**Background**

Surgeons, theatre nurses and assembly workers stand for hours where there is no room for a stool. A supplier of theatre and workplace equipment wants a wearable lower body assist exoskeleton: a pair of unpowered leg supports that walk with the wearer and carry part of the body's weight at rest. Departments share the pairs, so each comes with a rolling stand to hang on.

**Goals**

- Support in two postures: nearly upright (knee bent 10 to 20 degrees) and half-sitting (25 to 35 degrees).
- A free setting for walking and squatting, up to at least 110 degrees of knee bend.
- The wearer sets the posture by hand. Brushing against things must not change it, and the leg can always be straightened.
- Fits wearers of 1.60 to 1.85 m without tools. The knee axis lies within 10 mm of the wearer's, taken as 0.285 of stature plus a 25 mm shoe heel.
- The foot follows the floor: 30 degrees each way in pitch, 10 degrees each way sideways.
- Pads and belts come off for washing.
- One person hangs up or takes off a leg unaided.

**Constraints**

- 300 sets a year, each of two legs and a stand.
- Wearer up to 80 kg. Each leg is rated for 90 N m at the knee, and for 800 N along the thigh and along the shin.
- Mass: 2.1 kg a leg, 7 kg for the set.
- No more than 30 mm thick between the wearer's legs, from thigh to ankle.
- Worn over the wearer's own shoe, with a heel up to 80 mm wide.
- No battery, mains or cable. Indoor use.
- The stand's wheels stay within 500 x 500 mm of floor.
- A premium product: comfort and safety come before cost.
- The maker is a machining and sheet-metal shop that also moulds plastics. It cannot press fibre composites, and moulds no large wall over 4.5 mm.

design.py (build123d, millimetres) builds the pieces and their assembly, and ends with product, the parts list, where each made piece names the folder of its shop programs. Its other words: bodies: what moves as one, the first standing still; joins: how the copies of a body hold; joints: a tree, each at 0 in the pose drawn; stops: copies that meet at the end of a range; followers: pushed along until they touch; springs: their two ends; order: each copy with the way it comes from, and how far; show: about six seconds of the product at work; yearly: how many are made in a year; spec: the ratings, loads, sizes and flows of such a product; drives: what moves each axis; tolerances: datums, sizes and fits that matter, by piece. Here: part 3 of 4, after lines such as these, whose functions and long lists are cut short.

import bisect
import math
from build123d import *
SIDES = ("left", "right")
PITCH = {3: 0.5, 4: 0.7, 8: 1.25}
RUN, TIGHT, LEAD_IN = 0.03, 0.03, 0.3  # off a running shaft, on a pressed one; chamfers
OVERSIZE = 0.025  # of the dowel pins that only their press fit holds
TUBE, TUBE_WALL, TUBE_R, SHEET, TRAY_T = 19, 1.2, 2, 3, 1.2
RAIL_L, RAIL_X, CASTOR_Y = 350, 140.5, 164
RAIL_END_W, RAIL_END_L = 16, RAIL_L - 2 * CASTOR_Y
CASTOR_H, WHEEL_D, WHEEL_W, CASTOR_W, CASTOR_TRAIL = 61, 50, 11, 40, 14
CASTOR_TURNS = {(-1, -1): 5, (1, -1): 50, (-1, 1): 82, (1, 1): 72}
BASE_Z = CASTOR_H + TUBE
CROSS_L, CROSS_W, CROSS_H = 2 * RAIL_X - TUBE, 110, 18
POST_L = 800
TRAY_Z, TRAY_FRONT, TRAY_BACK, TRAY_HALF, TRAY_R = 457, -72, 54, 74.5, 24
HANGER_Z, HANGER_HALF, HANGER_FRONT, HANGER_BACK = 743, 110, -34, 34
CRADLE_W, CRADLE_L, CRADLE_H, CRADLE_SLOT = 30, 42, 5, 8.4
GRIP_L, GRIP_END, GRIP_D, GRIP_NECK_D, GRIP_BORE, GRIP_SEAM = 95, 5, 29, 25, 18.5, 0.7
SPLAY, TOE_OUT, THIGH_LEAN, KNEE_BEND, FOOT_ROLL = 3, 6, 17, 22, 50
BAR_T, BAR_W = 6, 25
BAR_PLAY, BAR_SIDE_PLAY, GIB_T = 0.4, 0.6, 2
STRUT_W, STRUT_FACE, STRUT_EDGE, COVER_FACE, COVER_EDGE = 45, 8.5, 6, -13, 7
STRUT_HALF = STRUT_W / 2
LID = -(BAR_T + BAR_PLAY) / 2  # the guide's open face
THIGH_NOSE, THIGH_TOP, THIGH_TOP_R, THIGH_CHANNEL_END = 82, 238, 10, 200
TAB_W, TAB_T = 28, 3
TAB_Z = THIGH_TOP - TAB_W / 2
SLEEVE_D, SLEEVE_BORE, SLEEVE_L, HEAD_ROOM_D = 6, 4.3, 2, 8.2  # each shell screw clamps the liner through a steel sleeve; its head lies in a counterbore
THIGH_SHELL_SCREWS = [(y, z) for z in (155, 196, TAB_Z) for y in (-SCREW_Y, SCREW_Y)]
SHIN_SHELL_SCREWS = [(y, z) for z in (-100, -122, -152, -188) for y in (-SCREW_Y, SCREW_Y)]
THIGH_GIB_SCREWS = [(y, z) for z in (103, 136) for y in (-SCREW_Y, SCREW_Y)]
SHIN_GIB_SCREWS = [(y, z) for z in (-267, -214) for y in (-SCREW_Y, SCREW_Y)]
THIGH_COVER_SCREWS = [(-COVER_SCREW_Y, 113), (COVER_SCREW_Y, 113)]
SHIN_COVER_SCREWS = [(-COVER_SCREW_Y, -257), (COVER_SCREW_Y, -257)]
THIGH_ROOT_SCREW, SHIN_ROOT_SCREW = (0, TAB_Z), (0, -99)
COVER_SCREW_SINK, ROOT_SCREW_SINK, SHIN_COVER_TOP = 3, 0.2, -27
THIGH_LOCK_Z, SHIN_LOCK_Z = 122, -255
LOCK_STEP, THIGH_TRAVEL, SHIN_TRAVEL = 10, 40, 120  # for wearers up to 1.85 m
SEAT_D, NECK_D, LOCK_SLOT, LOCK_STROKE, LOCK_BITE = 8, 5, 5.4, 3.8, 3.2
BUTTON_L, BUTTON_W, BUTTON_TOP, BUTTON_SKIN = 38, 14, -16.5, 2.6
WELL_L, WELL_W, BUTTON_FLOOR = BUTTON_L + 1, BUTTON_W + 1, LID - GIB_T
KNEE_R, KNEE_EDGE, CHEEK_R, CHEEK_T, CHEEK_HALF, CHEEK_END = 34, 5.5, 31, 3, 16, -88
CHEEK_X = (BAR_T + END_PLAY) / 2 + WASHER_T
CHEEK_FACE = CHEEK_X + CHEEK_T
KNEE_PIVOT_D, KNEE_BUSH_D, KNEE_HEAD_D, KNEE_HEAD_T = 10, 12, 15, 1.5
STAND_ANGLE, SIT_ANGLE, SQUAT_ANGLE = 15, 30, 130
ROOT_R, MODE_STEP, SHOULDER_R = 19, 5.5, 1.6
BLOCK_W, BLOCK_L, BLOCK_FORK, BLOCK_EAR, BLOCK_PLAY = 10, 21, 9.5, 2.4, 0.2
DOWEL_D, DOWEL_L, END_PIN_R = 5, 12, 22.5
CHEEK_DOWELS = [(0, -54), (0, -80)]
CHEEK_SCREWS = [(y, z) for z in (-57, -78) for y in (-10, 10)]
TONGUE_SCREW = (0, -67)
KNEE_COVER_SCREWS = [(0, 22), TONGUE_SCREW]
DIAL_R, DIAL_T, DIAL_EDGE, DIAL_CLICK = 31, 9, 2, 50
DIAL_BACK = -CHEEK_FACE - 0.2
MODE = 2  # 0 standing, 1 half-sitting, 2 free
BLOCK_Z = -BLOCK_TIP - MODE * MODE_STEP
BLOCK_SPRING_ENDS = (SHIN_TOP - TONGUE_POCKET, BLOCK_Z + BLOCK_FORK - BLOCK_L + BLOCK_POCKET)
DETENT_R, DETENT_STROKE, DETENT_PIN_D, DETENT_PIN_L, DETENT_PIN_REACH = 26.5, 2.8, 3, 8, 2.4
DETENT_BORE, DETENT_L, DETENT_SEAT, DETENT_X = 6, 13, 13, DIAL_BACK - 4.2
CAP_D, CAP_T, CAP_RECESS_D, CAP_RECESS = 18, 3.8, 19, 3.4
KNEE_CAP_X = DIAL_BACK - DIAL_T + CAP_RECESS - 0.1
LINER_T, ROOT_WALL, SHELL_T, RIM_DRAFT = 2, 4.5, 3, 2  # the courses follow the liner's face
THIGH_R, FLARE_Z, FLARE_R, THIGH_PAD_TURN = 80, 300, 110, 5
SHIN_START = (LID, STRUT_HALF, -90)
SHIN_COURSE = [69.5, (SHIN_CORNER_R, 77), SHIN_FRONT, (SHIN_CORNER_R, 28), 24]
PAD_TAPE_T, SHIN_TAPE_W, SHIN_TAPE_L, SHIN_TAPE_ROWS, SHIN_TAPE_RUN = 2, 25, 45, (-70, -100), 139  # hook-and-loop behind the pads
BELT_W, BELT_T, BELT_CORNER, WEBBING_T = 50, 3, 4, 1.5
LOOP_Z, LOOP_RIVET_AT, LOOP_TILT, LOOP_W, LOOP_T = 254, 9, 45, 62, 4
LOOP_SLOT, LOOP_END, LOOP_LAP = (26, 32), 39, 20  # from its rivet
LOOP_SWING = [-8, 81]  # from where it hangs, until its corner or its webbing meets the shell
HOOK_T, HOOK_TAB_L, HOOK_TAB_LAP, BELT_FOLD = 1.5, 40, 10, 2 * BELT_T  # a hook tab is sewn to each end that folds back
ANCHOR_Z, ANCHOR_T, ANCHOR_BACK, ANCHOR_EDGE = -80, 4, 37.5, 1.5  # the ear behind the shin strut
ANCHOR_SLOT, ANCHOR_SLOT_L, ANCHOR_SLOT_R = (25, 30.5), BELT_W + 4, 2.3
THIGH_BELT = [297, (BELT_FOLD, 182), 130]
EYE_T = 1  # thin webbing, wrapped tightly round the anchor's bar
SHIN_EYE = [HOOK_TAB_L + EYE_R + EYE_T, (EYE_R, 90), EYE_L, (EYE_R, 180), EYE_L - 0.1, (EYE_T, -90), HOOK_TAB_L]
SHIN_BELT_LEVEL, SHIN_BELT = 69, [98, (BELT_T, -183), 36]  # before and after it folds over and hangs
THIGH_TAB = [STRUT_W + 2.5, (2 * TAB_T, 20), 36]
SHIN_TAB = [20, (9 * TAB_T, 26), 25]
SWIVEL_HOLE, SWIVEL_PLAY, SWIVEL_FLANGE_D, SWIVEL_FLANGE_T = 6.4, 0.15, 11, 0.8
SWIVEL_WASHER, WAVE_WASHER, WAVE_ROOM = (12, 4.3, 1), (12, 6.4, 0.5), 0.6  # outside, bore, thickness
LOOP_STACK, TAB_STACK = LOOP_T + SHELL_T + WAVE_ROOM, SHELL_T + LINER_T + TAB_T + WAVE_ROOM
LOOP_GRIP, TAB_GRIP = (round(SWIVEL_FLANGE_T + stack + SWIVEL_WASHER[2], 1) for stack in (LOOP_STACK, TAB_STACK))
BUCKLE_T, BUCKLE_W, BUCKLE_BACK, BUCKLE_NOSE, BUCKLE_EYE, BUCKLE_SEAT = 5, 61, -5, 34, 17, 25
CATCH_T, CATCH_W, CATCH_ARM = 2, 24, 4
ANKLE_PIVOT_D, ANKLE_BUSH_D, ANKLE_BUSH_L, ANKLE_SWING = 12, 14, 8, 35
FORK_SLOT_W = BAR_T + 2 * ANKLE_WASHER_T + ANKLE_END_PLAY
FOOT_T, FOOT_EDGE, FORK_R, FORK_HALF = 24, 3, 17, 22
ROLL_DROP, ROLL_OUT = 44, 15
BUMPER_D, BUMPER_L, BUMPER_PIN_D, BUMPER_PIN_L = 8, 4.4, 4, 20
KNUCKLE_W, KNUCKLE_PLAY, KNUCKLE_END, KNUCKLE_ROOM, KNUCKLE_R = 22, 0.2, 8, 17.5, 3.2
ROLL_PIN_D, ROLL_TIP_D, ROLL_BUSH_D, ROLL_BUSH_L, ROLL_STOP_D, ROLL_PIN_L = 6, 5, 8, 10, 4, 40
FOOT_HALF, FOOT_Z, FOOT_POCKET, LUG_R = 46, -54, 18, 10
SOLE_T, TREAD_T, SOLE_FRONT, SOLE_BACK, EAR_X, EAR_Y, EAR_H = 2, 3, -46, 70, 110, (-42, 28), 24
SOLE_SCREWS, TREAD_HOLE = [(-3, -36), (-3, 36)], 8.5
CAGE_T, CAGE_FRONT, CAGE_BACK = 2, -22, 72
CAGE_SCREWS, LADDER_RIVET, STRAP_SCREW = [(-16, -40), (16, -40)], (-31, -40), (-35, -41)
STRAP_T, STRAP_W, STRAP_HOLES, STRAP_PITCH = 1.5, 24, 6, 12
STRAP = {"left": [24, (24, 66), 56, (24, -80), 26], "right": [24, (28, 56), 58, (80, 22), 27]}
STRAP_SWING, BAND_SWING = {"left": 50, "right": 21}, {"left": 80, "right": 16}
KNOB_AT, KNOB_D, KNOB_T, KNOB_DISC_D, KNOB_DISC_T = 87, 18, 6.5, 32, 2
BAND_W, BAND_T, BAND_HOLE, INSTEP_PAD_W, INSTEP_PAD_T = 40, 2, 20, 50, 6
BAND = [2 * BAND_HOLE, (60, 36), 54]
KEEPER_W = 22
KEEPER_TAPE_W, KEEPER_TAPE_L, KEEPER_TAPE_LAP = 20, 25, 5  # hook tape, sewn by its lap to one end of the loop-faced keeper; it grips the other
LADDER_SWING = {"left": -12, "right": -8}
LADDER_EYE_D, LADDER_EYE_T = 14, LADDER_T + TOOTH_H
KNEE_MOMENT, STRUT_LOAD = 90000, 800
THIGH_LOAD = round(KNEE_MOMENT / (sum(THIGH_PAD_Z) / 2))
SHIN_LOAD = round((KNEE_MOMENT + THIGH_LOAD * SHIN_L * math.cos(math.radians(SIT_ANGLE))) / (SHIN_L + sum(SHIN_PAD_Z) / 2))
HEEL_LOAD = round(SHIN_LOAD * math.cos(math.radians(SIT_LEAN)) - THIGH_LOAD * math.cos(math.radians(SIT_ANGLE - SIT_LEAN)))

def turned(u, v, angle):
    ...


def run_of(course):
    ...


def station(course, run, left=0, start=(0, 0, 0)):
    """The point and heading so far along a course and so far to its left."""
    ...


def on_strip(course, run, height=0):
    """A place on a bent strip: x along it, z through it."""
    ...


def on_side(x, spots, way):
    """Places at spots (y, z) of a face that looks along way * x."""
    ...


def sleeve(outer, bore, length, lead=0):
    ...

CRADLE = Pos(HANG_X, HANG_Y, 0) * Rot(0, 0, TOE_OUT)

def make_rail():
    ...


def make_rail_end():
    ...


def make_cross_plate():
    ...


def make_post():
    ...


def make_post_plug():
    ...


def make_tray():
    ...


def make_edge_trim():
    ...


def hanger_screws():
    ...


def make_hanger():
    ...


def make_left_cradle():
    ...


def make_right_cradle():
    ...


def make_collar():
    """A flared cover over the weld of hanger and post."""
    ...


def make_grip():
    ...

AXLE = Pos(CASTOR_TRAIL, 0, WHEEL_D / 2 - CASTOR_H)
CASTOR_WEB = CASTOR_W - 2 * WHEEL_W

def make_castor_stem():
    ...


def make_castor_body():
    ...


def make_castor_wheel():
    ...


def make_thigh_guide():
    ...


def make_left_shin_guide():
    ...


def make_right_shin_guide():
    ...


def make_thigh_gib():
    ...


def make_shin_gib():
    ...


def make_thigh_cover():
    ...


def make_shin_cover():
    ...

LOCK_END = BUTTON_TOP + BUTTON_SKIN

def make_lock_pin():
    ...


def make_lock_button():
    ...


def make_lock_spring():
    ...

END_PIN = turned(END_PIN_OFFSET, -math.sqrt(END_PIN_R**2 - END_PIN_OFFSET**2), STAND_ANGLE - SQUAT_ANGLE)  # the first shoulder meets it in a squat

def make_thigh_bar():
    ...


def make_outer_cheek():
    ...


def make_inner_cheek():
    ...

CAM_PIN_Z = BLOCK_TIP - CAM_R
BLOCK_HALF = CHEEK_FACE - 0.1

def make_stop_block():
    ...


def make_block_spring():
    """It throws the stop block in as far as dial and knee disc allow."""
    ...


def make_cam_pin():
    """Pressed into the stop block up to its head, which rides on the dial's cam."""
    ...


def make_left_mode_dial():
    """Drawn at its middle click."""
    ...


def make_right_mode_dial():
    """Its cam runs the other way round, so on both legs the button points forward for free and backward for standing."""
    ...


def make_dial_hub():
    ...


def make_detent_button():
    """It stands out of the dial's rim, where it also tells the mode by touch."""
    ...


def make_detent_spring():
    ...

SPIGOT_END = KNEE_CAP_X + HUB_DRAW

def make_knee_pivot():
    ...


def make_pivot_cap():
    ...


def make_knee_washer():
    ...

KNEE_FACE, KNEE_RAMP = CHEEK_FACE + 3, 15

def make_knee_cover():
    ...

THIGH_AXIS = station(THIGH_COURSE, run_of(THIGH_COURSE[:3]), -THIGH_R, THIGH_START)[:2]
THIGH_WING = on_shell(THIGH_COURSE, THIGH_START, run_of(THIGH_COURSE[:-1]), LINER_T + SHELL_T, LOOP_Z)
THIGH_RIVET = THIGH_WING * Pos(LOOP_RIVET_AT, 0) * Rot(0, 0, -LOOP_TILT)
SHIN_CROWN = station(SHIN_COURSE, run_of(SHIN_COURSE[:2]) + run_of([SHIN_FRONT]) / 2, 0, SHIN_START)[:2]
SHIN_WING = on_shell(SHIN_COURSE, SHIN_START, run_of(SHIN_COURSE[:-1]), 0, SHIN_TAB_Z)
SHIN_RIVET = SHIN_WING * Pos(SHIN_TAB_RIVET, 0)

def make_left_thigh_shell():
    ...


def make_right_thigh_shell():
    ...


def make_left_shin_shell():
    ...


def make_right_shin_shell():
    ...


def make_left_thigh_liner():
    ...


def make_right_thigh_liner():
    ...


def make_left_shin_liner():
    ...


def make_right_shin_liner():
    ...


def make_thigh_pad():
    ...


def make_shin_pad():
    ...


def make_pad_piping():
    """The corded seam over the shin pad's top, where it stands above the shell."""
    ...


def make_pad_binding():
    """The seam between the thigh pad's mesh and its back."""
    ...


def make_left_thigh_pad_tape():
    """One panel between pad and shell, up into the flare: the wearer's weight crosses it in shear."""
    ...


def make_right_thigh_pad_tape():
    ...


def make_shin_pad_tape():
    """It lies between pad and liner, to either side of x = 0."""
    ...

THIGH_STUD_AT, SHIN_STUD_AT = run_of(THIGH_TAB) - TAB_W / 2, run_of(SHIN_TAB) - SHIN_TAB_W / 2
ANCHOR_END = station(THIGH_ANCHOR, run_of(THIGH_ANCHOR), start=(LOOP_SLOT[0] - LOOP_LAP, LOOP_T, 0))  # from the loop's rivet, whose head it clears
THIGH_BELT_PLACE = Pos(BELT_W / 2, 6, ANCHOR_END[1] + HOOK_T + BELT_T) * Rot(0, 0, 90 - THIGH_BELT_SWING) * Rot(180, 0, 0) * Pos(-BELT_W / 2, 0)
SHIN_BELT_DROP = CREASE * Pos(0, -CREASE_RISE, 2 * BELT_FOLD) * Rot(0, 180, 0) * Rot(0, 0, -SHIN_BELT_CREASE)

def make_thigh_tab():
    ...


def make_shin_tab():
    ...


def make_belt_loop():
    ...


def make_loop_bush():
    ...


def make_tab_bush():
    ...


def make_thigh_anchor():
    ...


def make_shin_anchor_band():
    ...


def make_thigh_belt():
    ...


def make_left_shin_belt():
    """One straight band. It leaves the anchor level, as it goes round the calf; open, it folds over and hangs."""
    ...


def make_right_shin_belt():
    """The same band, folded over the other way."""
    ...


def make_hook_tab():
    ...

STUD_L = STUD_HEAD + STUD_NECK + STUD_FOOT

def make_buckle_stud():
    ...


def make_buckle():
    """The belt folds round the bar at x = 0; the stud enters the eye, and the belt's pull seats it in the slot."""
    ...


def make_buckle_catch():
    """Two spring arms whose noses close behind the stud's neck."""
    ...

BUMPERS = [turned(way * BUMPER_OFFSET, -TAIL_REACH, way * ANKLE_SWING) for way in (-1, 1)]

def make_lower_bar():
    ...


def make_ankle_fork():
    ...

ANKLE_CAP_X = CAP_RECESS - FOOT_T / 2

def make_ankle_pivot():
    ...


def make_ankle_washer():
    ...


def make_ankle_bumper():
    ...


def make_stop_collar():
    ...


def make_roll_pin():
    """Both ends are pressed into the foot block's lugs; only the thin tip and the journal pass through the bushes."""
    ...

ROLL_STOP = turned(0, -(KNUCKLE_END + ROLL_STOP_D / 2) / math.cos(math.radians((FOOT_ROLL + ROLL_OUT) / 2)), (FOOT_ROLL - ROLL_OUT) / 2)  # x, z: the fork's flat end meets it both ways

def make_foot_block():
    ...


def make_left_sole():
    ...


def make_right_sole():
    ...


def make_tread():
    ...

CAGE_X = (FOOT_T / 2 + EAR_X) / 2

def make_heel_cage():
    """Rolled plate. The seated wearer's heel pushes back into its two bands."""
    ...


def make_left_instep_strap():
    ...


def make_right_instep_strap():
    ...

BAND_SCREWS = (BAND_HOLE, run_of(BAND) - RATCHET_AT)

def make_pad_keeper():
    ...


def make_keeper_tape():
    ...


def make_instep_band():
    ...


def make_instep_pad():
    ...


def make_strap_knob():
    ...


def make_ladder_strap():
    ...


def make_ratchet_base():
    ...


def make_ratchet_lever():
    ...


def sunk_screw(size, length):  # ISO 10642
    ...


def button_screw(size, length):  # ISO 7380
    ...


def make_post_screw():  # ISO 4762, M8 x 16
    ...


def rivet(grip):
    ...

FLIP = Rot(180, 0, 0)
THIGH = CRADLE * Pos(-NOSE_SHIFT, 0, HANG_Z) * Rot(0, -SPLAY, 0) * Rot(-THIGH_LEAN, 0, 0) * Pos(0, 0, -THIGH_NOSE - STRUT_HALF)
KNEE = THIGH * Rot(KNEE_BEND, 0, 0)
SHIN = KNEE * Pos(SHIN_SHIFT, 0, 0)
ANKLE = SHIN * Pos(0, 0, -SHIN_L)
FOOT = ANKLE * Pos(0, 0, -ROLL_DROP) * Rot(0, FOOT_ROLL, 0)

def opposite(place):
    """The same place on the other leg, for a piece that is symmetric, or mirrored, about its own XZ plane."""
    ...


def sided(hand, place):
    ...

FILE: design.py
def leg_copies(hand):
    """(piece, body, place) for each copy in one leg."""
    found, own = [], hand.capitalize()

    def put(piece, body, frame, spots=(Location(),), turn=Location()):
        found.extend((piece, f"{hand} {body}", frame * spot if hand == "left" else opposite(frame * spot) * turn) for spot in spots)

    def buckle(link, place, course):
        """The belt runs from place along x, and folds back toward z round the buckle's bar."""
        put("Buckle", link, place * Pos(course[0], 0, BELT_FOLD))
        put("Buckle catch", link, place * Pos(course[0], 0, BELT_FOLD + BUCKLE_T / 2 - CATCH_T))
        put("Hook tab", link, place * Pos(course[0] - course[2] + HOOK_TAB_LAP - HOOK_TAB_L, 0, BELT_T))

    def stud(link, place):
        put("Buckle stud", link, place * Pos(0, 0, -STUD_L) * FLIP)
        put("Stud screw", link, place * Pos(0, 0, TAB_T))

    def swivel(link, name, place, stack):
        """The bush's flange bears on place, whose z points through the stack toward the limb."""
        end = place * Pos(0, 0, stack)
        put(f"{name} bush", link, end)
        put("Wave washer", link, end * Pos(0, 0, -WAVE_ROOM))
        put("Swivel washer", link, end)
        put(f"{name} rivet", link, place * Pos(0, 0, -SWIVEL_FLANGE_T) * FLIP)

    about, centre = Rot(0, 0, 180), [(0, 0)]
    struts = (
        ("thigh", THIGH, THIGH_LOCK_Z, THIGH_SHELL_SCREWS, THIGH_GIB_SCREWS, THIGH_COVER_SCREWS, THIGH_ROOT_SCREW),
        ("shin", SHIN, SHIN_LOCK_Z, SHIN_SHELL_SCREWS, SHIN_GIB_SCREWS, SHIN_COVER_SCREWS + [TONGUE_SCREW], SHIN_ROOT_SCREW),
    )
    put("Thigh guide", "thigh", THIGH)
    put(f"{own} shin guide", "shin", SHIN)
    for link, frame, lock_z, shell_screws, gib_screws, cover_screws, root_screw in struts:
        for piece in (f"{link.capitalize()} gib", f"{link.capitalize()} cover", f"{own} {link} shell", f"{own} {link} liner"):
            put(piece, link, frame)
        put("Shell sleeve", link, frame, on_side(LID - LINER_T, shell_screws, -1))
        put("Shell screw", link, frame, on_side(LID - LINER_T - SLEEVE_L, shell_screws, -1))
        put("Gib screw", link, frame, on_side(LID - GIB_T, gib_screws, -1))
        put("Cover screw", link, frame, on_side(COVER_FACE + COVER_SCREW_SINK, cover_screws, -1))
        put("Root screw", link, frame, on_side(COVER_FACE + ROOT_SCREW_SINK, [root_screw], -1))
        put("Lock spring", link, frame, on_side(BUTTON_FLOOR, [(0, lock_z)], -1))
        for piece, x in (("Lock pin", LOCK_END), ("Lock button", BUTTON_TOP), ("Button screw", BUTTON_TOP)):
            put(piece, f"{link} lock", frame, on_side(x, [(0, lock_z)], -1))

    thigh_tab = THIGH * Plane((LID, STRUT_HALF, TAB_Z), (0, -1, 0), (1, 0, 0)).location
    thigh_pad = THIGH * Pos(*THIGH_AXIS) * Rot(0, 0, 180 + THIGH_PAD_TURN) * Pos(0, -THIGH_R)
    for piece in ("Thigh pad", "Pad binding"):
        put(piece, "thigh", thigh_pad, turn=about)
    put(f"{own} thigh pad tape", "thigh", THIGH)
    put("Thigh tab", "thigh", thigh_tab)
    stud("thigh", thigh_tab * on_strip(THIGH_TAB, THIGH_STUD_AT))
    put("Belt loop", "thigh loop", THIGH * THIGH_RIVET)
    put("Thigh anchor", "thigh loop", THIGH * THIGH_RIVET * Pos(LOOP_SLOT[0] - LOOP_LAP, 0, LOOP_T))
    swivel("thigh", "Loop", THIGH * THIGH_RIVET * Pos(0, 0, LOOP_T) * FLIP, LOOP_STACK)
    put("Thigh belt", "thigh loop", THIGH * THIGH_WING * THIGH_BELT_PLACE)
    buckle("thigh loop", THIGH * THIGH_WING * THIGH_BELT_PLACE, THIGH_BELT)
    put("Anchor tape", "thigh loop", THIGH * THIGH_RIVET * Pos(-HOOK_TAB_LAP, 0, ANCHOR_END[1]))

    put("Thigh bar", "thigh bar", THIGH, turn=about)
    put("Knee bush", "thigh bar", THIGH, on_side(-BAR_T / 2, centre, 1))
    put("Outer cheek", "shin", KNEE * Pos(CHEEK_X, 0))
    put("Inner cheek", "shin", KNEE * Pos(-CHEEK_FACE, 0))
    put("Knee washer", "shin", KNEE, on_side(CHEEK_X, centre, -1) + on_side(-CHEEK_X, centre, 1))
    put("Knee pivot", "shin", KNEE, on_side(SPIGOT_END, centre, -1))
    put("Dial hub", "shin", KNEE, on_side(KNEE_CAP_X, centre, -1))
    put("Knee dowel", "shin", KNEE, on_side(-DOWEL_L / 2, CHEEK_DOWELS, 1))
    put("Knee end pin", "shin", KNEE, on_side(-DOWEL_L / 2, [END_PIN], 1))
    put("Cheek screw", "shin", KNEE, on_side(-CHEEK_FACE, CHEEK_SCREWS, -1))
    put("Knee cover", "shin", KNEE)
    put("Knee cover screw", "shin", KNEE, on_side(KNEE_FACE, KNEE_COVER_SCREWS, 1))
    put("Block spring", "shin", KNEE * Pos(0, 0, BLOCK_SPRING_ENDS[0]))
    block = KNEE * Pos(0, 0, BLOCK_Z)
    put("Stop block", "stop", block)
    put("Cam pin", "stop", block, on_side(BLOCK_EAR - BLOCK_HALF, [(0, CAM_PIN_Z)], 1))
    dial = dial_frame(hand)
    found.append((f"{own} mode dial", f"{hand} dial", dial))
    found.append(("Detent spring", f"{hand} dial", dial * Pos(DETENT_X, 0, DETENT_SEAT)))
    found.append(("Detent button", f"{hand} detent", dial * Pos(DETENT_X, 0, KNEE_R)))
    found.append(("Detent pin", f"{hand} detent", dial * on_side(DETENT_PIN_REACH - CHEEK_FACE, [(0, DETENT_R)], -1)[0]))

    for piece in ("Shin pad", "Pad piping"):
        put(piece, "shin", SHIN * Pos(*SHIN_CROWN) * Pos(0, PAD_TAPE_T), turn=about)
    x, y, turn = station(SHIN_COURSE, SHIN_TAPE_RUN, 0, SHIN_START)
    put("Shin pad tape", "shin", SHIN, [Pos(x, y, z) * Rot(0, 0, turn) for z in SHIN_TAPE_ROWS], about)
    put("Shin tab", "shin", SHIN * SHIN_WING)
    swivel("shin", "Tab", SHIN * SHIN_RIVET * Pos(0, 0, -LINER_T - SHELL_T), TAB_STACK)
    stud("shin", SHIN * SHIN_WING * on_strip(SHIN_TAB, SHIN_STUD_AT))
    anchor_bar = SHIN * Plane((LID + ANCHOR_T + EYE_T, ANCHOR_SLOT[1] + ANCHOR_EDGE, ANCHOR_Z), (0, 1, 0), (-1, 0, 0)).location
    eye = anchor_bar * on_strip(SHIN_EYE, run_of(SHIN_EYE[:4])).inverse()
    tape = eye * Pos(HOOK_TAB_L, 0, -HOOK_T) * about
    shin_belt = tape * Pos(0, 0, -BELT_T)
    put("Shin anchor band", "shin", eye)
    put("Anchor tape", "shin", tape)
    put(f"{own} shin belt", "shin", shin_belt)
    buckle("shin", shin_belt * SHIN_BELT_DROP * Pos(0, 0, BELT_T) * FLIP, SHIN_BELT)

    put("Lower bar", "lower bar", ANKLE)
    put("Ankle bush", "lower bar", ANKLE, on_side(-ANKLE_BUSH_L / 2, centre, 1))
    put("Ankle fork", "ankle", ANKLE)
    put("Ankle washer", "ankle", ANKLE, on_side(FORK_SLOT_W / 2, centre, -1) + on_side(-FORK_SLOT_W / 2, centre, 1))
    put("Ankle pivot", "ankle", ANKLE, on_side(ANKLE_CAP_X, centre, -1))
    for body, frame, x in (("shin", KNEE, KNEE_CAP_X), ("ankle", ANKLE, ANKLE_CAP_X)):
        put("Pivot cap", body, frame, on_side(x - CAP_T, centre, -1))
        put("Pivot screw", body, frame, on_side(x - CAP_T, centre, -1))
    put("Ankle bumper", "ankle", ANKLE, on_side(0, BUMPERS, 1))
    put("Stop collar", "ankle", ANKLE, on_side(0, BUMPERS, 1))
    put("Bumper pin", "ankle", ANKLE, on_side(-BUMPER_PIN_L / 2, BUMPERS, 1))
    put("Roll bush", "ankle", ANKLE, [Pos(0, way * KNUCKLE_W / 2, -ROLL_DROP) * Rot(way * 90, 0, 0) for way in (1, -1)])

    put("Foot block", "foot", FOOT)
    found.append(("Roll pin", f"{hand} foot", sided(hand, FOOT) * Pos(0, ROLL_PIN_L / 2, 0) * Rot(-90, 0, 0)))
    put("Roll stop pin", "foot", FOOT * Pos(ROLL_STOP[0], ROLL_PIN_L / 2, ROLL_STOP[1]) * Rot(90, 0, 0))
    put(f"{own} sole", "foot", FOOT)
    put("Sole screw", "foot", FOOT, [Pos(x, y, FOOT_Z - SOLE_T) * FLIP for x, y in SOLE_SCREWS])
    put("Tread", "foot", FOOT * Pos(0, 0, FOOT_Z - SOLE_T - TREAD_T / 2), turn=FLIP)
    put("Heel cage", "foot", FOOT * Pos(CAGE_X, 0), turn=about)
    put("Cage screw", "foot", FOOT, on_side(FOOT_T / 2 + CAGE_T, CAGE_SCREWS, 1))
    put("Cage rivet", "foot", FOOT, on_side(EAR_X + SOLE_T, CAGE_SCREWS, 1))
    put("Ladder strap", "foot", FOOT * Plane((EAR_X + SOLE_T, *LADDER_RIVET), (0, *turned(-1, 0, -LADDER_SWING[hand])), (1, 0, 0)).location)
    put("Ladder rivet", "foot", FOOT, on_side(EAR_X + SOLE_T + LADDER_EYE_T, [LADDER_RIVET], 1))
    strap, knob, band, ratchet = instep_frames(hand)
    put(f"{own} instep strap", "foot", strap)
    put("Strap screw", "foot", strap * Pos(STRAP_W / 2, 0, STRAP_T))
    put("Strap knob", "foot", knob * Pos(0, 0, -KNOB_T) * FLIP)
    put("Knob screw", "foot", knob * Pos(0, 0, STRAP_T + BAND_T))
    put("Instep band", "foot", band)
    put("Instep pad", "foot", band)
    keeper = band * on_strip(BAND, run_of(BAND[:2]) + KEEPER_W / 2, BAND_T + INSTEP_PAD_T + WEBBING_T) * Rot(0, 0, 90) * FLIP
    put("Pad keeper", "foot", keeper)
    put("Keeper tape", "foot", keeper * Pos(KEEPER_TAPE_LAP - KEEPER_TAPE_L, 0, -HOOK_T))
    put("Ratchet base", "foot", ratchet)
    put("Ratchet lever", "foot", ratchet)
    put("Ratchet screw", "foot", ratchet * Pos(0, 0, -BAND_T) * FLIP)
    return found


def dial_frame(hand):
    return sided(hand, KNEE * Rot((MODE - 1) * DIAL_CLICK, 0, 0))


def instep_frames(hand):
    """Strap, knob, band and ratchet, as they hang open."""
    strap = FOOT * Plane((FOOT_T / 2, *STRAP_SCREW), (0, *turned(-1, 0, -STRAP_SWING[hand])), (1, 0, 0)).location * Pos(-STRAP_W / 2, 0)
    knob = strap * on_strip(STRAP[hand], KNOB_AT)
    band = knob * Rot(0, 0, BAND_SWING[hand]) * Pos(-BAND_HOLE, 0, STRAP_T)
    return strap, knob, band, band * on_strip(BAND, BAND_SCREWS[1]) * FLIP


def castor_frames():
    return [Pos(x * RAIL_X, y * CASTOR_Y, CASTOR_H) * Rot(0, 0, angle) for (x, y), angle in CASTOR_TURNS.items()]


def stand_copies():
    rail_z = CASTOR_H + TUBE / 2
    fixed = [
        *[("Rail", Pos(x * RAIL_X, 0, rail_z)) for x in (-1, 1)],
        *[("Rail end", Pos(x * RAIL_X, y * CASTOR_Y, CASTOR_H + TUBE_WALL + RAIL_END_W / 2)) for x, y in CASTOR_TURNS],
        ("Cross plate", Plane((0, -CROSS_W / 2, BASE_Z - CROSS_H), (0, 0, 1), (0, 1, 0)).location),
        ("Post", Pos(0, 0, BASE_Z)),
        ("Post plug", Pos(0, 0, BASE_Z) * FLIP),
        ("Post screw", Pos(0, 0, BASE_Z - SHEET) * FLIP),
        ("Tray", Pos(0, 0, TRAY_Z)),
        ("Edge trim", Pos(0, 0, TRAY_Z)),
        ("Hanger", Pos(0, 0, HANGER_Z)),
        *[(f"{hand.capitalize()} cradle", sided(hand, Pos(0, 0, HANGER_Z) * CRADLE)) for hand in SIDES],
        *[("Cradle screw", Pos(x, y, HANGER_Z + CRADLE_H)) for x, y in hanger_screws()],
        ("Collar", Pos(0, 0, HANGER_Z)),
        ("Grip", Pos(0, 0, BASE_Z + POST_L + GRIP_END - GRIP_L)),
        *[("Castor stem", frame) for frame in castor_frames()],
    ]
    found = [(piece, "stand", place) for piece, place in fixed]
    for k, frame in enumerate(castor_frames(), 1):
        found.append(("Castor body", f"castor {k}", frame))
        found += [("Castor wheel", f"wheel {k}{letter}", frame * AXLE * Rot(angle, 0, 0) * Pos(0, 0, CASTOR_WEB / 2)) for letter, angle in (("a", 90), ("b", -90))]
    return found


COPIES = stand_copies() + leg_copies("left") + leg_copies("right")


def placed(name, shape):
    return [place * shape for piece, _, place in COPIES if piece == name]


if __name__ == "__main__":
    assembly = Compound(children=[
        *placed("Rail", make_rail()),  # Rail
        *placed("Rail end", make_rail_end()),  # Rail end
        *placed("Cross plate", make_cross_plate()),  # Cross plate
        *placed("Post", make_post()),  # Post
        *placed("Post plug", make_post_plug()),  # Post plug
        *placed("Post screw", make_post_screw()),  # Post screw
        *placed("Tray", make_tray()),  # Tray
        *placed("Edge trim", make_edge_trim()),  # Edge trim
        *placed("Hanger", make_hanger()),  # Hanger
        *placed("Left cradle", make_left_cradle()),  # Left cradle
        *placed("Right cradle", make_right_cradle()),  # Right cradle
        *placed("Collar", make_collar()),  # Collar
        *placed("Grip", make_grip()),  # Grip
        *placed("Castor stem", make_castor_stem()),  # Castor stem
        *placed("Castor body", make_castor_body()),  # Castor body
        *placed("Castor wheel", make_castor_wheel()),  # Castor wheel
        *placed("Thigh guide", make_thigh_guide()),  # Thigh guide
        *placed("Thigh gib", make_thigh_gib()),  # Thigh gib
        *placed("Thigh cover", make_thigh_cover()),  # Thigh cover
        *placed("Left thigh shell", make_left_thigh_shell()),  # Left thigh shell
        *placed("Right thigh shell", make_right_thigh_shell()),  # Right thigh shell
        *placed("Left thigh liner", make_left_thigh_liner()),  # Left thigh liner
        *placed("Right thigh liner", make_right_thigh_liner()),  # Right thigh liner
        *placed("Thigh pad", make_thigh_pad()),  # Thigh pad
        *placed("Pad binding", make_pad_binding()),  # Pad binding
        *placed("Thigh tab", make_thigh_tab()),  # Thigh tab
        *placed("Belt loop", make_belt_loop()),  # Belt loop
        *placed("Thigh anchor", make_thigh_anchor()),  # Thigh anchor
        *placed("Thigh belt", make_thigh_belt()),  # Thigh belt
        *placed("Buckle", make_buckle()),  # Buckle
        *placed("Buckle catch", make_buckle_catch()),  # Buckle catch
        *placed("Buckle stud", make_buckle_stud()),  # Buckle stud
        *placed("Lock pin", make_lock_pin()),  # Lock pin
        *placed("Lock button", make_lock_button()),  # Lock button
        *placed("Lock spring", make_lock_spring()),  # Lock spring
        *placed("Thigh bar", make_thigh_bar()),  # Thigh bar
        *placed("Outer cheek", make_outer_cheek()),  # Outer cheek
        *placed("Inner cheek", make_inner_cheek()),  # Inner cheek
        *placed("Knee washer", make_knee_washer()),  # Knee washer
        *placed("Knee pivot", make_knee_pivot()),  # Knee pivot
        *placed("Pivot cap", make_pivot_cap()),  # Pivot cap
        *placed("Knee cover", make_knee_cover()),  # Knee cover
        *placed("Stop block", make_stop_block()),  # Stop block
        *placed("Left mode dial", make_left_mode_dial()),  # Left mode dial
        *placed("Right mode dial", make_right_mode_dial()),  # Right mode dial
        *placed("Detent spring", make_detent_spring()),  # Detent spring
        *placed("Detent button", make_detent_button()),  # Detent button
        *placed("Detent pin", sleeve(DETENT_PIN_D + OVERSIZE, 0, DETENT_PIN_L, LEAD_IN)),  # Detent pin
        *placed("Dial hub", make_dial_hub()),  # Dial hub
        *placed("Block spring", make_block_spring()),  # Block spring
        *placed("Left shin guide", make_left_shin_guide()),  # Left shin guide
        *placed("Right shin guide", make_right_shin_guide()),  # Right shin guide
        *placed("Shin gib", make_shin_gib()),  # Shin gib
        *placed("Shin cover", make_shin_cover()),  # Shin cover
        *placed("Left shin shell", make_left_shin_shell()),  # Left shin shell
        *placed("Right shin shell", make_right_shin_shell()),  # Right shin shell
        *placed("Left shin liner", make_left_shin_liner()),  # Left shin liner
        *placed("Right shin liner", make_right_shin_liner()),  # Right shin liner
        *placed("Shin pad", make_shin_pad()),  # Shin pad
        *placed("Pad piping", make_pad_piping()),  # Pad piping
        *placed("Shin tab", make_shin_tab()),  # Shin tab
        *placed("Shin anchor band", make_shin_anchor_band()),  # Shin anchor band
        *placed("Left shin belt", make_left_shin_belt()),  # Left shin belt
        *placed("Right shin belt", make_right_shin_belt()),  # Right shin belt
        *placed("Anchor tape", make_hook_tab()),  # Anchor tape
        *placed("Hook tab", make_hook_tab()),  # Hook tab
        *placed("Left thigh pad tape", make_left_thigh_pad_tape()),  # Left thigh pad tape
        *placed("Right thigh pad tape", make_right_thigh_pad_tape()),  # Right thigh pad tape
        *placed("Shin pad tape", make_shin_pad_tape()),  # Shin pad tape
        *placed("Lower bar", make_lower_bar()),  # Lower bar
        *placed("Ankle fork", make_ankle_fork()),  # Ankle fork
        *placed("Ankle washer", make_ankle_washer()),  # Ankle washer
        *placed("Ankle pivot", make_ankle_pivot()),  # Ankle pivot
        *placed("Ankle bumper", make_ankle_bumper()),  # Ankle bumper
        *placed("Stop collar", make_stop_collar()),  # Stop collar
        *placed("Foot block", make_foot_block()),  # Foot block
        *placed("Left sole", make_left_sole()),  # Left sole
        *placed("Right sole", make_right_sole()),  # Right sole
        *placed("Tread", make_tread()),  # Tread
        *placed("Heel cage", make_heel_cage()),  # Heel cage
        *placed("Ladder strap", make_ladder_strap()),  # Ladder strap
        *placed("Left instep strap", make_left_instep_strap()),  # Left instep strap
        *placed("Right instep strap", make_right_instep_strap()),  # Right instep strap
        *placed("Strap knob", make_strap_knob()),  # Strap knob
        *placed("Instep band", make_instep_band()),  # Instep band
        *placed("Instep pad", make_instep_pad()),  # Instep pad
        *placed("Pad keeper", make_pad_keeper()),  # Pad keeper
        *placed("Keeper tape", make_keeper_tape()),  # Keeper tape
        *placed("Ratchet base", make_ratchet_base()),  # Ratchet base
        *placed("Ratchet lever", make_ratchet_lever()),  # Ratchet lever
        *placed("Knee bush", sleeve(KNEE_BUSH_D, KNEE_PIVOT_D, BAR_T, LEAD_IN)),  # Knee bush
        *placed("Ankle bush", sleeve(ANKLE_BUSH_D, ANKLE_PIVOT_D, ANKLE_BUSH_L, LEAD_IN)),  # Ankle bush
        *placed("Roll bush", sleeve(ROLL_BUSH_D, ROLL_PIN_D, ROLL_BUSH_L, LEAD_IN)),  # Roll bush
        *placed("Knee dowel", sleeve(DOWEL_D, 0, DOWEL_L, LEAD_IN)),  # Knee dowel
        *placed("Knee end pin", sleeve(DOWEL_D, 0, DOWEL_L, LEAD_IN)),  # Knee end pin
        *placed("Cam pin", make_cam_pin()),  # Cam pin
        *placed("Bumper pin", sleeve(BUMPER_PIN_D + OVERSIZE, 0, BUMPER_PIN_L, LEAD_IN)),  # Bumper pin
        *placed("Roll pin", make_roll_pin()),  # Roll pin
        *placed("Roll stop pin", sleeve(ROLL_STOP_D + OVERSIZE, 0, ROLL_PIN_L, LEAD_IN)),  # Roll stop pin
        *placed("Shell sleeve", sleeve(SLEEVE_D + TIGHT, SLEEVE_BORE, SLEEVE_L)),  # Shell sleeve
        *placed("Shell screw", button_screw(4, 12)),  # Shell screw
        *placed("Root screw", sunk_screw(3, 16)),  # Root screw
        *placed("Gib screw", sunk_screw(3, 8)),  # Gib screw
        *placed("Pivot screw", sunk_screw(4, 10)),  # Pivot screw
        *placed("Cover screw", sunk_screw(3, 12)),  # Cover screw
        *placed("Button screw", sunk_screw(3, 8)),  # Button screw
        *placed("Cradle screw", sunk_screw(3, 8)),  # Cradle screw
        *placed("Knee cover screw", sunk_screw(3, 6)),  # Knee cover screw
        *placed("Cheek screw", button_screw(3, 14)),  # Cheek screw
        *placed("Stud screw", button_screw(4, 10)),  # Stud screw
        *placed("Sole screw", button_screw(4, 8)),  # Sole screw
        *placed("Cage screw", button_screw(4, 8)),  # Cage screw
        *placed("Strap screw", button_screw(4, 8)),  # Strap screw
        *placed("Knob screw", button_screw(4, 10)),  # Knob screw
        *placed("Ratchet screw", button_screw(4, 6)),  # Ratchet screw
        *placed("Loop bush", make_loop_bush()),  # Loop bush
        *placed("Tab bush", make_tab_bush()),  # Tab bush
        *placed("Wave washer", sleeve(*WAVE_WASHER)),  # Wave washer
        *placed("Swivel washer", sleeve(*SWIVEL_WASHER)),  # Swivel washer
        *placed("Loop rivet", rivet(LOOP_GRIP)),  # Loop rivet
        *placed("Tab rivet", rivet(TAB_GRIP)),  # Tab rivet
        *placed("Cage rivet", rivet(SOLE_T + CAGE_T)),  # Cage rivet
        *placed("Ladder rivet", rivet(SOLE_T + LADDER_EYE_T)),  # Ladder rivet
    ])


# ---------------------------------------------------------------- product

NAMES = [f"{piece}-{sum(other == piece for other, _, _ in COPIES[: k + 1])}" for k, (piece, _, _) in enumerate(COPIES)]


def named(piece, body=""):
    """The copies of a piece on the bodies whose names begin so."""
    return [name for name, (kind, owner, _) in zip(NAMES, COPIES) if kind == piece and owner.startswith(body)]


def point(frame, *spot):
    return list((frame * Pos(*spot)).position)


def heading(frame, *way):
    return list((frame * Pos(*way)).position - frame.position)


def threads(size, depth, places):
    return [{"male": False, "d": size, "pitch": PITCH[size], "from": point(place, 0, 0, 0), "to": point(place, 0, 0, -depth)} for place in places]


POWDER, ANODISED, BLACKENED, NYLON, CARBON, CLOTH = "#141415 paint", "#1d1d1f anodised", "blackened steel", "#1e1e20 plastic", "#222223 plastic", "black fabric"
STEEL, SHEET_STEEL, ALLOY_STEEL, ALUMINIUM, SHEET_ALUMINIUM = "mild steel S235", "steel DC01", "alloy steel 42CrMo4", "aluminium 7075-T6", "aluminium 5052-H32"
COMPOSITE = "PPS-GF40"

MADE = {
    "Rail": (STEEL, POWDER), "Rail end": (STEEL, POWDER), "Cross plate": (SHEET_STEEL, POWDER), "Post": (STEEL, POWDER), "Post plug": (STEEL, POWDER),
    "Tray": (SHEET_STEEL, POWDER), "Hanger": (SHEET_STEEL, POWDER), "Left cradle": ("PA12", NYLON), "Right cradle": ("PA12", NYLON), "Collar": ("PA12", NYLON),
    "Thigh guide": (ALUMINIUM, ANODISED), "Thigh gib": (ALUMINIUM, ANODISED), "Thigh cover": ("PC-ABS", NYLON), "Left thigh shell": (COMPOSITE, CARBON), "Right thigh shell": (COMPOSITE, CARBON),
    "Thigh pad": ("foam", CLOTH), "Thigh tab": (SHEET_ALUMINIUM, ANODISED), "Belt loop": ("PA6-GF30", NYLON), "Thigh anchor": ("fabric", CLOTH), "Thigh belt": ("fabric", CLOTH),
    "Buckle": ("PA6-GF30", NYLON), "Buckle catch": ("PA6", "#a3201e plastic"), "Buckle stud": ("free-cutting steel 11SMnPb30", BLACKENED),
    "Lock pin": (ALLOY_STEEL, BLACKENED), "Lock button": ("PA12", NYLON), "Lock spring": ("spring steel", "steel"),
    "Thigh bar": (ALLOY_STEEL, BLACKENED), "Outer cheek": (ALLOY_STEEL, BLACKENED), "Inner cheek": (ALLOY_STEEL, BLACKENED), "Knee washer": ("acetal (POM)", NYLON),
    "Knee pivot": (ALLOY_STEEL, BLACKENED), "Pivot cap": (ALUMINIUM, ANODISED), "Knee cover": ("PC-ABS", NYLON), "Stop block": (ALLOY_STEEL, BLACKENED),
    "Cam pin": (ALLOY_STEEL, BLACKENED), "Detent spring": ("spring steel", "steel"),
    "Shin gib": (ALUMINIUM, ANODISED), "Shin cover": ("PC-ABS", NYLON), "Left shin shell": (COMPOSITE, CARBON), "Right shin shell": (COMPOSITE, CARBON),
    "Shin pad": ("foam", CLOTH), "Shin tab": (ALUMINIUM, ANODISED), "Left shin belt": ("fabric", CLOTH), "Right shin belt": ("fabric", CLOTH),
    "Lower bar": (ALLOY_STEEL, BLACKENED), "Ankle fork": (ALUMINIUM, ANODISED), "Ankle pivot": (ALLOY_STEEL, BLACKENED),
    "Ankle bumper": ("TPU", "black rubber"), "Stop collar": (ALLOY_STEEL, BLACKENED), "Foot block": (ALUMINIUM, ANODISED), "Left sole": (SHEET_ALUMINIUM, ANODISED), "Right sole": (SHEET_ALUMINIUM, ANODISED),
    "Tread": ("rubber NBR", "black rubber"), "Heel cage": (ALUMINIUM, ANODISED), "Roll pin": (ALLOY_STEEL, BLACKENED), "Left instep strap": ("acetal (POM)", NYLON), "Right instep strap": ("acetal (POM)", NYLON),
    "Strap knob": (ALUMINIUM, ANODISED), "Instep band": ("acetal (POM)", NYLON), "Instep pad": ("foam", CLOTH), "Pad keeper": ("fabric", CLOTH),
    "Detent button": (ALLOY_STEEL, BLACKENED), "Dial hub": (ALLOY_STEEL, BLACKENED), "Block spring": ("spring steel", "steel"), "Shin anchor band": ("fabric", CLOTH),
    "Loop bush": (ALLOY_STEEL, BLACKENED), "Tab bush": (ALLOY_STEEL, BLACKENED),
    **{f"{own} {piece}": (ALUMINIUM, ANODISED) for own in ("Left", "Right") for piece in ("thigh liner", "shin liner", "shin guide", "mode dial")},
}

BOUGHT = {  # the screws come with a nylon locking patch; no liquid locker, which would craze the covers
    "Root screw": "ISO10642 M3x16", "Gib screw": "ISO10642 M3x8",
    "Post screw": "ISO4762 M8x16", "Shell screw": "ISO7380 M4x12", "Pivot screw": "ISO10642 M4x10", "Cover screw": "ISO10642 M3x12", "Button screw": "ISO10642 M3x8",
    "Cradle screw": "ISO10642 M3x8", "Knee cover screw": "ISO10642 M3x6", "Cheek screw": "ISO7380 M3x14", "Stud screw": "ISO7380 M4x10", "Sole screw": "ISO7380 M4x8",
    "Cage screw": "ISO7380 M4x8", "Strap screw": "ISO7380 M4x8", "Knob screw": "ISO7380 M4x10", "Ratchet screw": "ISO7380 M4x6", "Wave washer": "DIN137 M6",
    "Loop rivet": f"RIVET 4x{LOOP_GRIP}", "Tab rivet": f"RIVET 4x{TAB_GRIP}", "Cage rivet": f"RIVET 4x{SOLE_T + CAGE_T}", "Ladder rivet": f"RIVET 4x{SOLE_T + LADDER_EYE_T}",
}
CASTOR, RATCHET, BUSH, HARD = "twin-wheel castor 50 without hood, M8 x 15, 40 kg", "ratchet buckle for 18 mm ladder strap of 4 mm pitch", "mild steel strip with sintered bronze and PTFE lining", "hardened steel"
UNITS = {
    "Castor stem": (CASTOR, "zinc steel", BLACKENED, 18), "Castor body": (CASTOR, "PA6", NYLON, 24), "Castor wheel": (CASTOR, "PA6", "#2c2c2e plastic", 15),
    "Grip": ("rubber hand grip for 19 mm tube, 95 long", "rubber", "black rubber", 38), "Edge trim": ("U edge trim for 1.2 mm sheet, cut to length", "rubber", "black rubber", 18),
    "Ratchet base": (RATCHET, "aluminium", ANODISED, 14), "Ratchet lever": (RATCHET, "aluminium", ANODISED, 14),
    "Ladder strap": ("moulded ladder strap 18 x 84, 4 mm pitch, toughened nylon, sold with its ratchet", "PA6", NYLON, 3.3),
    "Hook tab": ("sew-on nylon hook tape 50 mm, cut to 40", "fabric", CLOTH, 0.7), "Pad piping": ("piping cord 3 mm, cut to length", "fabric", CLOTH, 1),
    "Pad binding": ("piping cord 2.4 mm, cut to length", "fabric", CLOTH, 1.2),
    "Anchor tape": ("sew-on hook-and-loop tape 50 mm, both halves, cut to 40", "fabric", CLOTH, 1.3),
    "Keeper tape": ("sew-on nylon hook tape 20 mm, cut to 25", "fabric", CLOTH, 0.2),
    **{f"{own} thigh pad tape": ("plain-backed hook-and-loop tape 100 mm, high-shear moulded hook, both halves, cut to shape", "fabric", CLOTH, 8) for own in ("Left", "Right")},
    "Shin pad tape": ("self-adhesive hook-and-loop tape 25 mm, both halves, cut to 45", "fabric", CLOTH, 0.8),
    "Shell sleeve": ("knurled compression limiter 4.3 x 6 x 2, stainless steel", "stainless steel 304", "steel", 0.22),
    "Knee bush": ("wrapped composite bush 10 x 12 x 6", BUSH, "steel", 1.6), "Ankle bush": ("wrapped composite bush 12 x 14 x 8", BUSH, "steel", 2.5), "Roll bush": ("wrapped composite bush 6 x 8 x 10", BUSH, "steel", 1.7),
    "Ankle washer": ("composite thrust washer 14 x 26 x 1.5, ISO 6525", BUSH, "steel", 4.2), "Swivel washer": ("large or penny washer ISO7093 M4, 12 x 1, zinc steel", STEEL, BLACKENED, 0.77),
    "Knee dowel": ("hardened dowel pin 5 m6 x 12, steel, ISO 8734", HARD, "steel", 1.8), "Knee end pin": ("hardened dowel pin 5 m6 x 12, steel, ISO 8734", HARD, "steel", 1.8),
    "Bumper pin": ("hardened steel dowel pin 4 x 20, oversize", HARD, "steel", 2),
    "Detent pin": ("hardened steel dowel pin 3 x 8, oversize", HARD, "steel", 0.45), "Roll stop pin": ("hardened steel dowel pin 4 x 40, oversize", HARD, "steel", 3.9),
}
THREADS = {
    "Castor stem": [{"male": True, "d": 8, "pitch": PITCH[8], "from": [0, 0, 0], "to": [0, 0, 15]}],
    "Ratchet base": threads(4, 4, [FLIP]),
}
PIECES = {
    **{name: {"folder": name.lower().replace(" ", "_"), "material": material, "finish": finish} for name, (material, finish) in MADE.items()},
    **{name: {"bought": size, "finish": "steel" if name in ("Knob screw", "Tab rivet") else BLACKENED} for name, size in BOUGHT.items()},
    **{name: dict(zip(("bought", "material", "finish", "grams"), unit)) for name, unit in UNITS.items()},
}
for name, listed in THREADS.items():
    PIECES[name]["threads"] = listed


def leg_product(hand):
    """Joints, joins, springs, loads and order of assembly of one leg."""
    own = hand.capitalize()
    thigh, knee, shin, ankle, foot = (sided(hand, frame) for frame in (THIGH, KNEE, SHIN, ANKLE, FOOT))

    def every(piece, body=""):
        return named(piece, f"{hand} {body}".strip())

    def one(piece, body=""):
        return every(piece, body)[0]

    def way(frame, *vector):
        x, y, z = heading(frame, *vector)
        return [x if hand == "left" else -x, y, z]

    def joint(name, kind, on, moves, at, axis, limits, **more):
        return {"name": f"{hand} {name}", "type": kind, "on": on if on == "stand" else f"{hand} {on}", "moves": f"{hand} {moves}", "at": at, "axis": axis, "range": limits, **more}

    def put(piece, source=None, body="", travel=40, **more):
        return {"put": [f"@{hand} {piece[1:]}"] if piece[0] == "@" else every(piece, body), **({"from": source, "travel": travel} if source else {}), **more}

    def group(name, *steps):
        return {"group": f"{hand} {name}", "steps": list(steps)}

    def join(kind, first, second, body=""):
        return [[copy, one(second, body), kind] for copy in every(first, body)]

    outer, inner = way(KNEE, 1, 0, 0), way(KNEE, -1, 0, 0)
    across = outer if hand == "left" else inner
    end_play = (SEAT_D - NECK_D) / 2
    locks = (("thigh", thigh, THIGH_LOCK_Z, "Thigh bar", THIGH_TRAVEL), ("shin", shin, SHIN_LOCK_Z, "Lower bar", SHIN_TRAVEL))
    dial, loop = dial_frame(hand), sided(hand, THIGH * THIGH_RIVET)
    clicks = sorted((k - MODE) * DIAL_CLICK for k in (0, 2))
    joints = [
        # A leg only lies in its cradle, where it can also rock; lifted, it comes away forward
        joint("unhook", "slide", "stand", "thigh", point(thigh, 0, 0, THIGH_NOSE), heading(thigh, 0, 0, 1), [0, 15], lifts_off=True),
        joint("thigh length", "slide", "thigh", "thigh bar", point(thigh, 0, 0, THIGH_LOCK_Z), heading(thigh, 0, 0, -1), [-end_play, THIGH_TRAVEL + end_play], after={f"{hand} thigh lock": LOCK_STROKE}, holds_by=[one("Lock pin", "thigh"), one("Thigh bar")]),
        joint("knee", "hinge", "thigh bar", "shin", point(knee, 0, 0, 0), across, [-KNEE_BEND, SQUAT_ANGLE - KNEE_BEND], holds_by="hand"),
        joint("dial", "hinge", "shin", "dial", point(knee, DIAL_BACK, 0, 0), across, clicks, after={f"{hand} knee": STAND_ANGLE - KNEE_BEND - 5, f"{hand} detent": DETENT_STROKE}, holds_by=[one("Detent pin"), one("Inner cheek")]),
        joint("detent", "slide", "dial", "detent", point(dial, DETENT_X, 0, DETENT_R), heading(dial, 0, 0, -1), [0, DETENT_STROKE]),
        joint("stop", "slide", "shin", "stop", point(knee, 0, 0, BLOCK_Z), heading(knee, 0, 0, 1), [(MODE - 2) * MODE_STEP, MODE * MODE_STEP]),
        # On the stand the sole is turned level first, or the hanging instep band meets the rail
        joint("shin length", "slide", "shin", "lower bar", point(shin, 0, 0, SHIN_LOCK_Z), heading(shin, 0, 0, -1), [-end_play, SHIN_TRAVEL + end_play], after={f"{hand} shin lock": LOCK_STROKE, f"{hand} ankle roll": -FOOT_ROLL}, holds_by=[one("Lock pin", "shin"), one("Lower bar")]),
        joint("ankle pitch", "hinge", "lower bar", "ankle", point(ankle, 0, 0, 0), across, [-ANKLE_SWING, ANKLE_SWING], holds_by="hand"),
        joint("ankle roll", "hinge", "ankle", "foot", point(foot, 0, 0, 0), heading(foot, 0, 1, 0), [-FOOT_ROLL - ROLL_OUT, 0], holds_by="hand"),
        # The wave washer presses the loop onto the shell's wing, and the belt's pull turns it into line
        joint("belt loop", "hinge", "thigh", "thigh loop", point(loop, 0, 0, 0), heading(loop, 0, 0, 1 if hand == "left" else -1), LOOP_SWING, holds_by=[one("Belt loop"), one(f"{own} thigh shell")]),
        *[joint(f"{link} lock", "slide", link, f"{link} lock", point(frame, 0, 0, z), outer, [0, LOCK_STROKE]) for link, frame, z, _, _ in locks],
    ]
    stops = [  # in the free mode; in the other two the stop block meets the bar's shoulders first, at STAND_ANGLE and SIT_ANGLE
        *[("knee", angle - KNEE_BEND, one("Thigh bar"), one("Knee end pin")) for angle in (0, SQUAT_ANGLE)],
        *[("detent", end, one("Detent pin"), one(f"{own} mode dial")) for end in (0, DETENT_STROKE)],
        *[("ankle pitch", angle, one("Lower bar"), bumper) for angle, bumper in zip((ANKLE_SWING, -ANKLE_SWING), every("Ankle bumper"))],
        *[("ankle roll", angle, one("Ankle fork"), one("Roll stop pin")) for angle in (0, -FOOT_ROLL - ROLL_OUT)],
        *[(f"{link} length", end, one(bar), one("Lock pin", link)) for link, _, _, bar, travel in locks for end in (-end_play, travel + end_play)],
        *[(f"{link} lock", 0, one("Lock pin", link), one(body)) for link, body in (("thigh", "Thigh guide"), ("shin", f"{own} shin guide"))],
        *[(f"{link} lock", LOCK_STROKE, one("Lock button", link), one(f"{link.capitalize()} gib")) for link, *_ in locks],
    ]
    springs = [{"copy": one("Lock spring", link), "from": [f"{hand} {link}", point(frame, BUTTON_FLOOR, 0, z)], "to": [f"{hand} {link} lock", point(frame, LOCK_END, 0, z)]} for link, frame, z, _, _ in locks]
    springs.append({"copy": one("Detent spring"), "from": [f"{hand} dial", point(dial, DETENT_X, 0, DETENT_SEAT)], "to": [f"{hand} detent", point(dial, DETENT_X, 0, KNEE_R - DETENT_L)]})
    springs.append({"copy": one("Block spring"), "from": [f"{hand} shin", point(knee, 0, 0, BLOCK_SPRING_ENDS[0])], "to": [f"{hand} stop", point(knee, 0, 0, BLOCK_SPRING_ENDS[1])]})
    followers = [{"joint": f"{hand} stop", "between": [one("Cam pin"), one(f"{own} mode dial")], "toward": 1}]
    shin_belt = f"{own} shin belt"
    joins = [
        *join("press", "Knee bush", "Thigh bar"), *join("press", "Ankle bush", "Lower bar"), *join("press", "Roll bush", "Ankle fork"), *join("press", "Knee pivot", "Outer cheek"),
        *join("press", "Bumper pin", "Ankle fork"), *join("press", "Roll pin", "Foot block"), *join("press", "Roll stop pin", "Foot block"),
        *join("press", "Cam pin", "Stop block"), *join("press", "Detent pin", "Detent button"),
        *join("press", "Shell sleeve", f"{own} thigh shell", "thigh"), *join("press", "Shell sleeve", f"{own} shin shell", "shin"),
        # Toughened epoxy over the whole liner, on anodised and plasma-treated faces, cured on pins through the screw holes
        *join("glue", f"{own} thigh liner", f"{own} thigh shell"), *join("glue", f"{own} shin liner", f"{own} shin shell"),
        *join("glue", "Tread", f"{own} sole"),
        *join("glue", "Buckle catch", "Buckle", "thigh"), *join("glue", "Buckle catch", "Buckle", "shin"),  # by its back only; the arms stay free
        # The pads peel off for washing. The thigh tape's loop half is laminated to the pad's back all over, and its hook half bonded with the liner's epoxy
        *join("glue", f"{own} thigh pad tape", "Thigh pad"), *join("glue", f"{own} thigh pad tape", f"{own} thigh shell"),
        *join("glue", "Shin pad tape", "Shin pad"), *join("glue", "Shin pad tape", f"{own} shin liner"),
        *join("glue", "Pad piping", "Shin pad"), *join("glue", "Pad binding", "Thigh pad"),
        # A belt runs free round the buckle's bar and grips itself with the hook tab on its tail, which sets its length
        *join("sew", "Hook tab", "Thigh belt", "thigh"), *join("sew", "Hook tab", shin_belt, "shin"),
        # One half of its tape is sewn to each belt and one to its anchor, from which it peels off for washing
        *[pair for link, others in (("thigh", ("Thigh anchor", "Thigh belt")), ("shin", ("Shin anchor band", shin_belt))) for other in others for pair in join("sew", "Anchor tape", other, link)],
        # The anchors are rings of webbing, stitched to themselves round their bars. The keeper goes round band and pad, and its hook tape opens for washing
        *join("sew", "Belt loop", "Thigh anchor"), *join("tie", "Shin anchor band", f"{own} shin guide"), *join("tie", "Pad keeper", "Instep band"),
        *join("sew", "Keeper tape", "Pad keeper"),
        # Shin tab and ladder swing a little on their one rivet, into the line of pull
        *join("stake", "Loop rivet", "Loop bush"), *join("stake", "Tab rivet", "Tab bush"),
        *join("stake", "Ladder rivet", "Ladder strap"), *join("stake", "Ladder rivet", f"{own} sole"),
    ]

    def close_strut(link):
        return [put(f"{link.capitalize()} gib", inner), put("Gib screw", inner, link), put(f"@{link} shell", inner, travel=8), put("Shell screw", inner, link),
                put(f"{link.capitalize()} cover", inner), put("Cover screw", inner, link), put("Root screw", inner, link),
                put("Lock pin", outer, link, 30), put("Lock spring", inner, link), put("Lock button", inner, link), put("Button screw", inner, link)]

    def facing(piece, body="", sign=1):
        return heading(COPIES[NAMES.index(one(piece, body))][2], 0, 0, sign)

    def along_axis(piece, body="", sign=1, travel=20):
        return put(piece, facing(piece, body, sign), body, travel)

    def close_swivel(link, name):
        return [along_axis(f"{name} bush", sign=-1), along_axis("Wave washer", link), along_axis("Swivel washer", link), along_axis(f"{name} rivet")]

    up, down = way(FOOT, 0, 0, 1), way(FOOT, 0, 0, -1)
    order = [  # stop block, cam, dial, detent and lock pins go in with PTFE grease
        group("stop block", put("Stop block"), put("Cam pin", inner), put("Block spring", way(KNEE, 0, 0, -1))),
        group("thigh bar", put("Thigh bar"), put("Knee bush", inner), put("@stop block", way(KNEE, 0, 0, -1))),
        group("dial", put(f"{own} mode dial"), put("Detent spring", facing("Detent button")), along_axis("Detent button"), put("Detent pin", outer)),
        *[group(f"{link} shell", put(f"{own} {link} shell"), put("Shell sleeve", inner, link), put(f"{own} {link} liner", way(frame, 0.6, 0.8 * y, 0), travel=20),
                put(tape, way(frame, 0, y, 0), travel=20)) for link, frame, y, tape in (("thigh", THIGH, -1, f"{own} thigh pad tape"), ("shin", SHIN, 1, "Shin pad tape"))],
        *[group(f"{link} belt", put("Buckle", body=link), along_axis("Buckle catch", link), put(belt, in_place="threaded"), put("Hook tab", body=link, in_place="threaded")) for link, belt in (("thigh", "Thigh belt"), ("shin", shin_belt))],
        group("thigh pad", put("Thigh pad"), put("Pad binding", in_place="wound")),
        group("shin pad", put("Shin pad"), put("Pad piping", in_place="wound")),
        group("lower bar", put("Lower bar"), put("Ankle bush", inner)),
        group("fork", put("Ankle fork"), *[{"put": [bush], "from": way(ANKLE, 0, y, 0), "travel": 30} for bush, y in zip(every("Roll bush"), (1, -1))],
              put("Ankle bumper", way(ANKLE, 0, 0, 1)), put("Stop collar", way(ANKLE, 0, 0, 1)), put("Bumper pin", inner)),
        group("instep", put("Instep band"), along_axis("Instep pad"), put("Pad keeper", in_place="wound"), along_axis("Keeper tape", sign=-1), {"put": every("Ratchet base") + every("Ratchet lever"), "from": facing("Ratchet base"), "travel": 20}, along_axis("Ratchet screw"),
              put(f"{own} instep strap", facing("Strap knob")), along_axis("Knob screw"), along_axis("Strap knob")),
        group("foot", put("Foot block"), put("Roll stop pin", way(FOOT, 0, -1, 0), travel=50), put("@fork", way(ANKLE, 0, 0, 1)), along_axis("Roll pin", sign=-1, travel=50),
              put("Heel cage", way(FOOT, 1, 0, 0)), along_axis("Cage screw"),
              put(f"{own} sole", down), along_axis("Sole screw"), put("Tread", down), along_axis("Cage rivet"), along_axis("Ladder strap"), along_axis("Ladder rivet"),
              put("@instep", way(FOOT, 0, -1, 0), travel=90), along_axis("Strap screw")),
        *[group(f"{link} tab", put(f"{link.capitalize()} tab"), along_axis("Buckle stud", link), along_axis("Stud screw", link)) for link in ("thigh", "shin")],
        group("leg", put("Outer cheek"), put("Knee pivot", outer), put("Knee end pin", inner),
              {"put": every("Knee washer")[:1], "from": inner, "travel": 30}, put("@thigh bar", inner), {"put": every("Knee washer")[1:], "from": inner, "travel": 30},
              put(f"{own} shin guide", way(KNEE, 0, 0, -1), travel=60), put("Knee dowel", inner), put("Inner cheek", inner), put("Cheek screw", inner),
              put("Dial hub", inner), put("@dial", inner), put("Pivot cap", inner, "shin"), put("Pivot screw", inner, "shin"),
              put("Knee cover", outer), put("Knee cover screw", outer),
              put("@lower bar", inner), *close_strut("shin"),
              put("Thigh guide", outer), put("@thigh tab", inner), *close_strut("thigh"),
              put("@shin tab", facing("Shin tab"), travel=10), *close_swivel("shin", "Tab"), along_axis("Belt loop"), *close_swivel("thigh", "Loop"),
              *[{"put": [washer], "from": source, "travel": 20} for washer, source in zip(every("Ankle washer"), (outer, inner))],  # linings toward the bar
              put("@foot", way(ANKLE, 0, 0, -1), travel=60), put("Ankle pivot", outer, travel=25), put("Pivot cap", inner, "ankle"), put("Pivot screw", inner, "ankle"),
              put("Thigh anchor", in_place="threaded"), along_axis("Anchor tape", "thigh"), put("@thigh belt", way(THIGH, 0, 0, -1), travel=110),
              put("Shin anchor band", in_place="threaded"), along_axis("Anchor tape", "shin", -1), put("@shin belt", way(SHIN, 0, 1, 0)),
              put("@thigh pad", way(THIGH, 0, -1, 0)), put("@shin pad", way(SHIN, 0, 1, 0), travel=20)),
        put("@leg", path=[way(THIGH, 0, 0, 8), way(CRADLE, 0, -320, 0)]),
    ]
    loads = [  # as worn: they pass through the sole into the floor, and the stand bears only the leg's weight
        {"on": one("Thigh pad"), "newtons": THIGH_LOAD, "way": way(THIGH, 0, 1, 0)},
        {"on": one("Shin pad"), "newtons": SHIN_LOAD, "way": way(SHIN, 0, -1, 0)},
        {"on": one("Heel cage"), "newtons": HEEL_LOAD, "way": way(FOOT, 0, 1, 0)},
        {"joint": f"{hand} knee", "newton_metres": KNEE_MOMENT / 1000},
        *[{"joint": f"{hand} {link} length", "newtons": STRUT_LOAD} for link, *_ in locks],
    ]
    stops = [{"joint": f"{hand} {name}", "at": at, "between": pair} for name, at, *pair in stops]
    return dict(joints=joints, stops=stops, springs=springs, followers=followers, joins=joins, order=order, loads=loads)


LEGS = {key: left + right for (key, left), right in zip(leg_product("left").items(), leg_product("right").values())}
CASTOR_JOINTS = [
    *[{"name": f"swivel {k}", "type": "hinge", "on": "stand", "moves": f"castor {k}", "at": point(frame, 0, 0, -10), "axis": [0, 0, 1]} for k, frame in enumerate(castor_frames(), 1)],
    *[{"name": body, "type": "hinge", "on": f"castor {body[-2]}", "moves": body, "at": point(place, 0, 0, 0), "axis": heading(place, 0, 0, 1)} for piece, body, place in COPIES if piece == "Castor wheel"],
]
STAND_JOINS = [
    *[[f"Rail end-{k}", f"Rail-{1 + (x > 0)}", "weld"] for k, (x, _) in enumerate(CASTOR_TURNS, 1)],  # TIG, ground flush
    *[[rail, "Cross plate-1", "weld"] for rail in named("Rail")],
    *[[copy, "Post-1", "weld"] for copy in ("Post plug-1", "Tray-1", "Hanger-1")],
    ["Edge trim-1", "Tray-1", "glue"], ["Collar-1", "Hanger-1", "glue"], ["Grip-1", "Post-1", "press"],
]
ABOVE, BELOW = [0, 0, 1], [0, 0, -1]
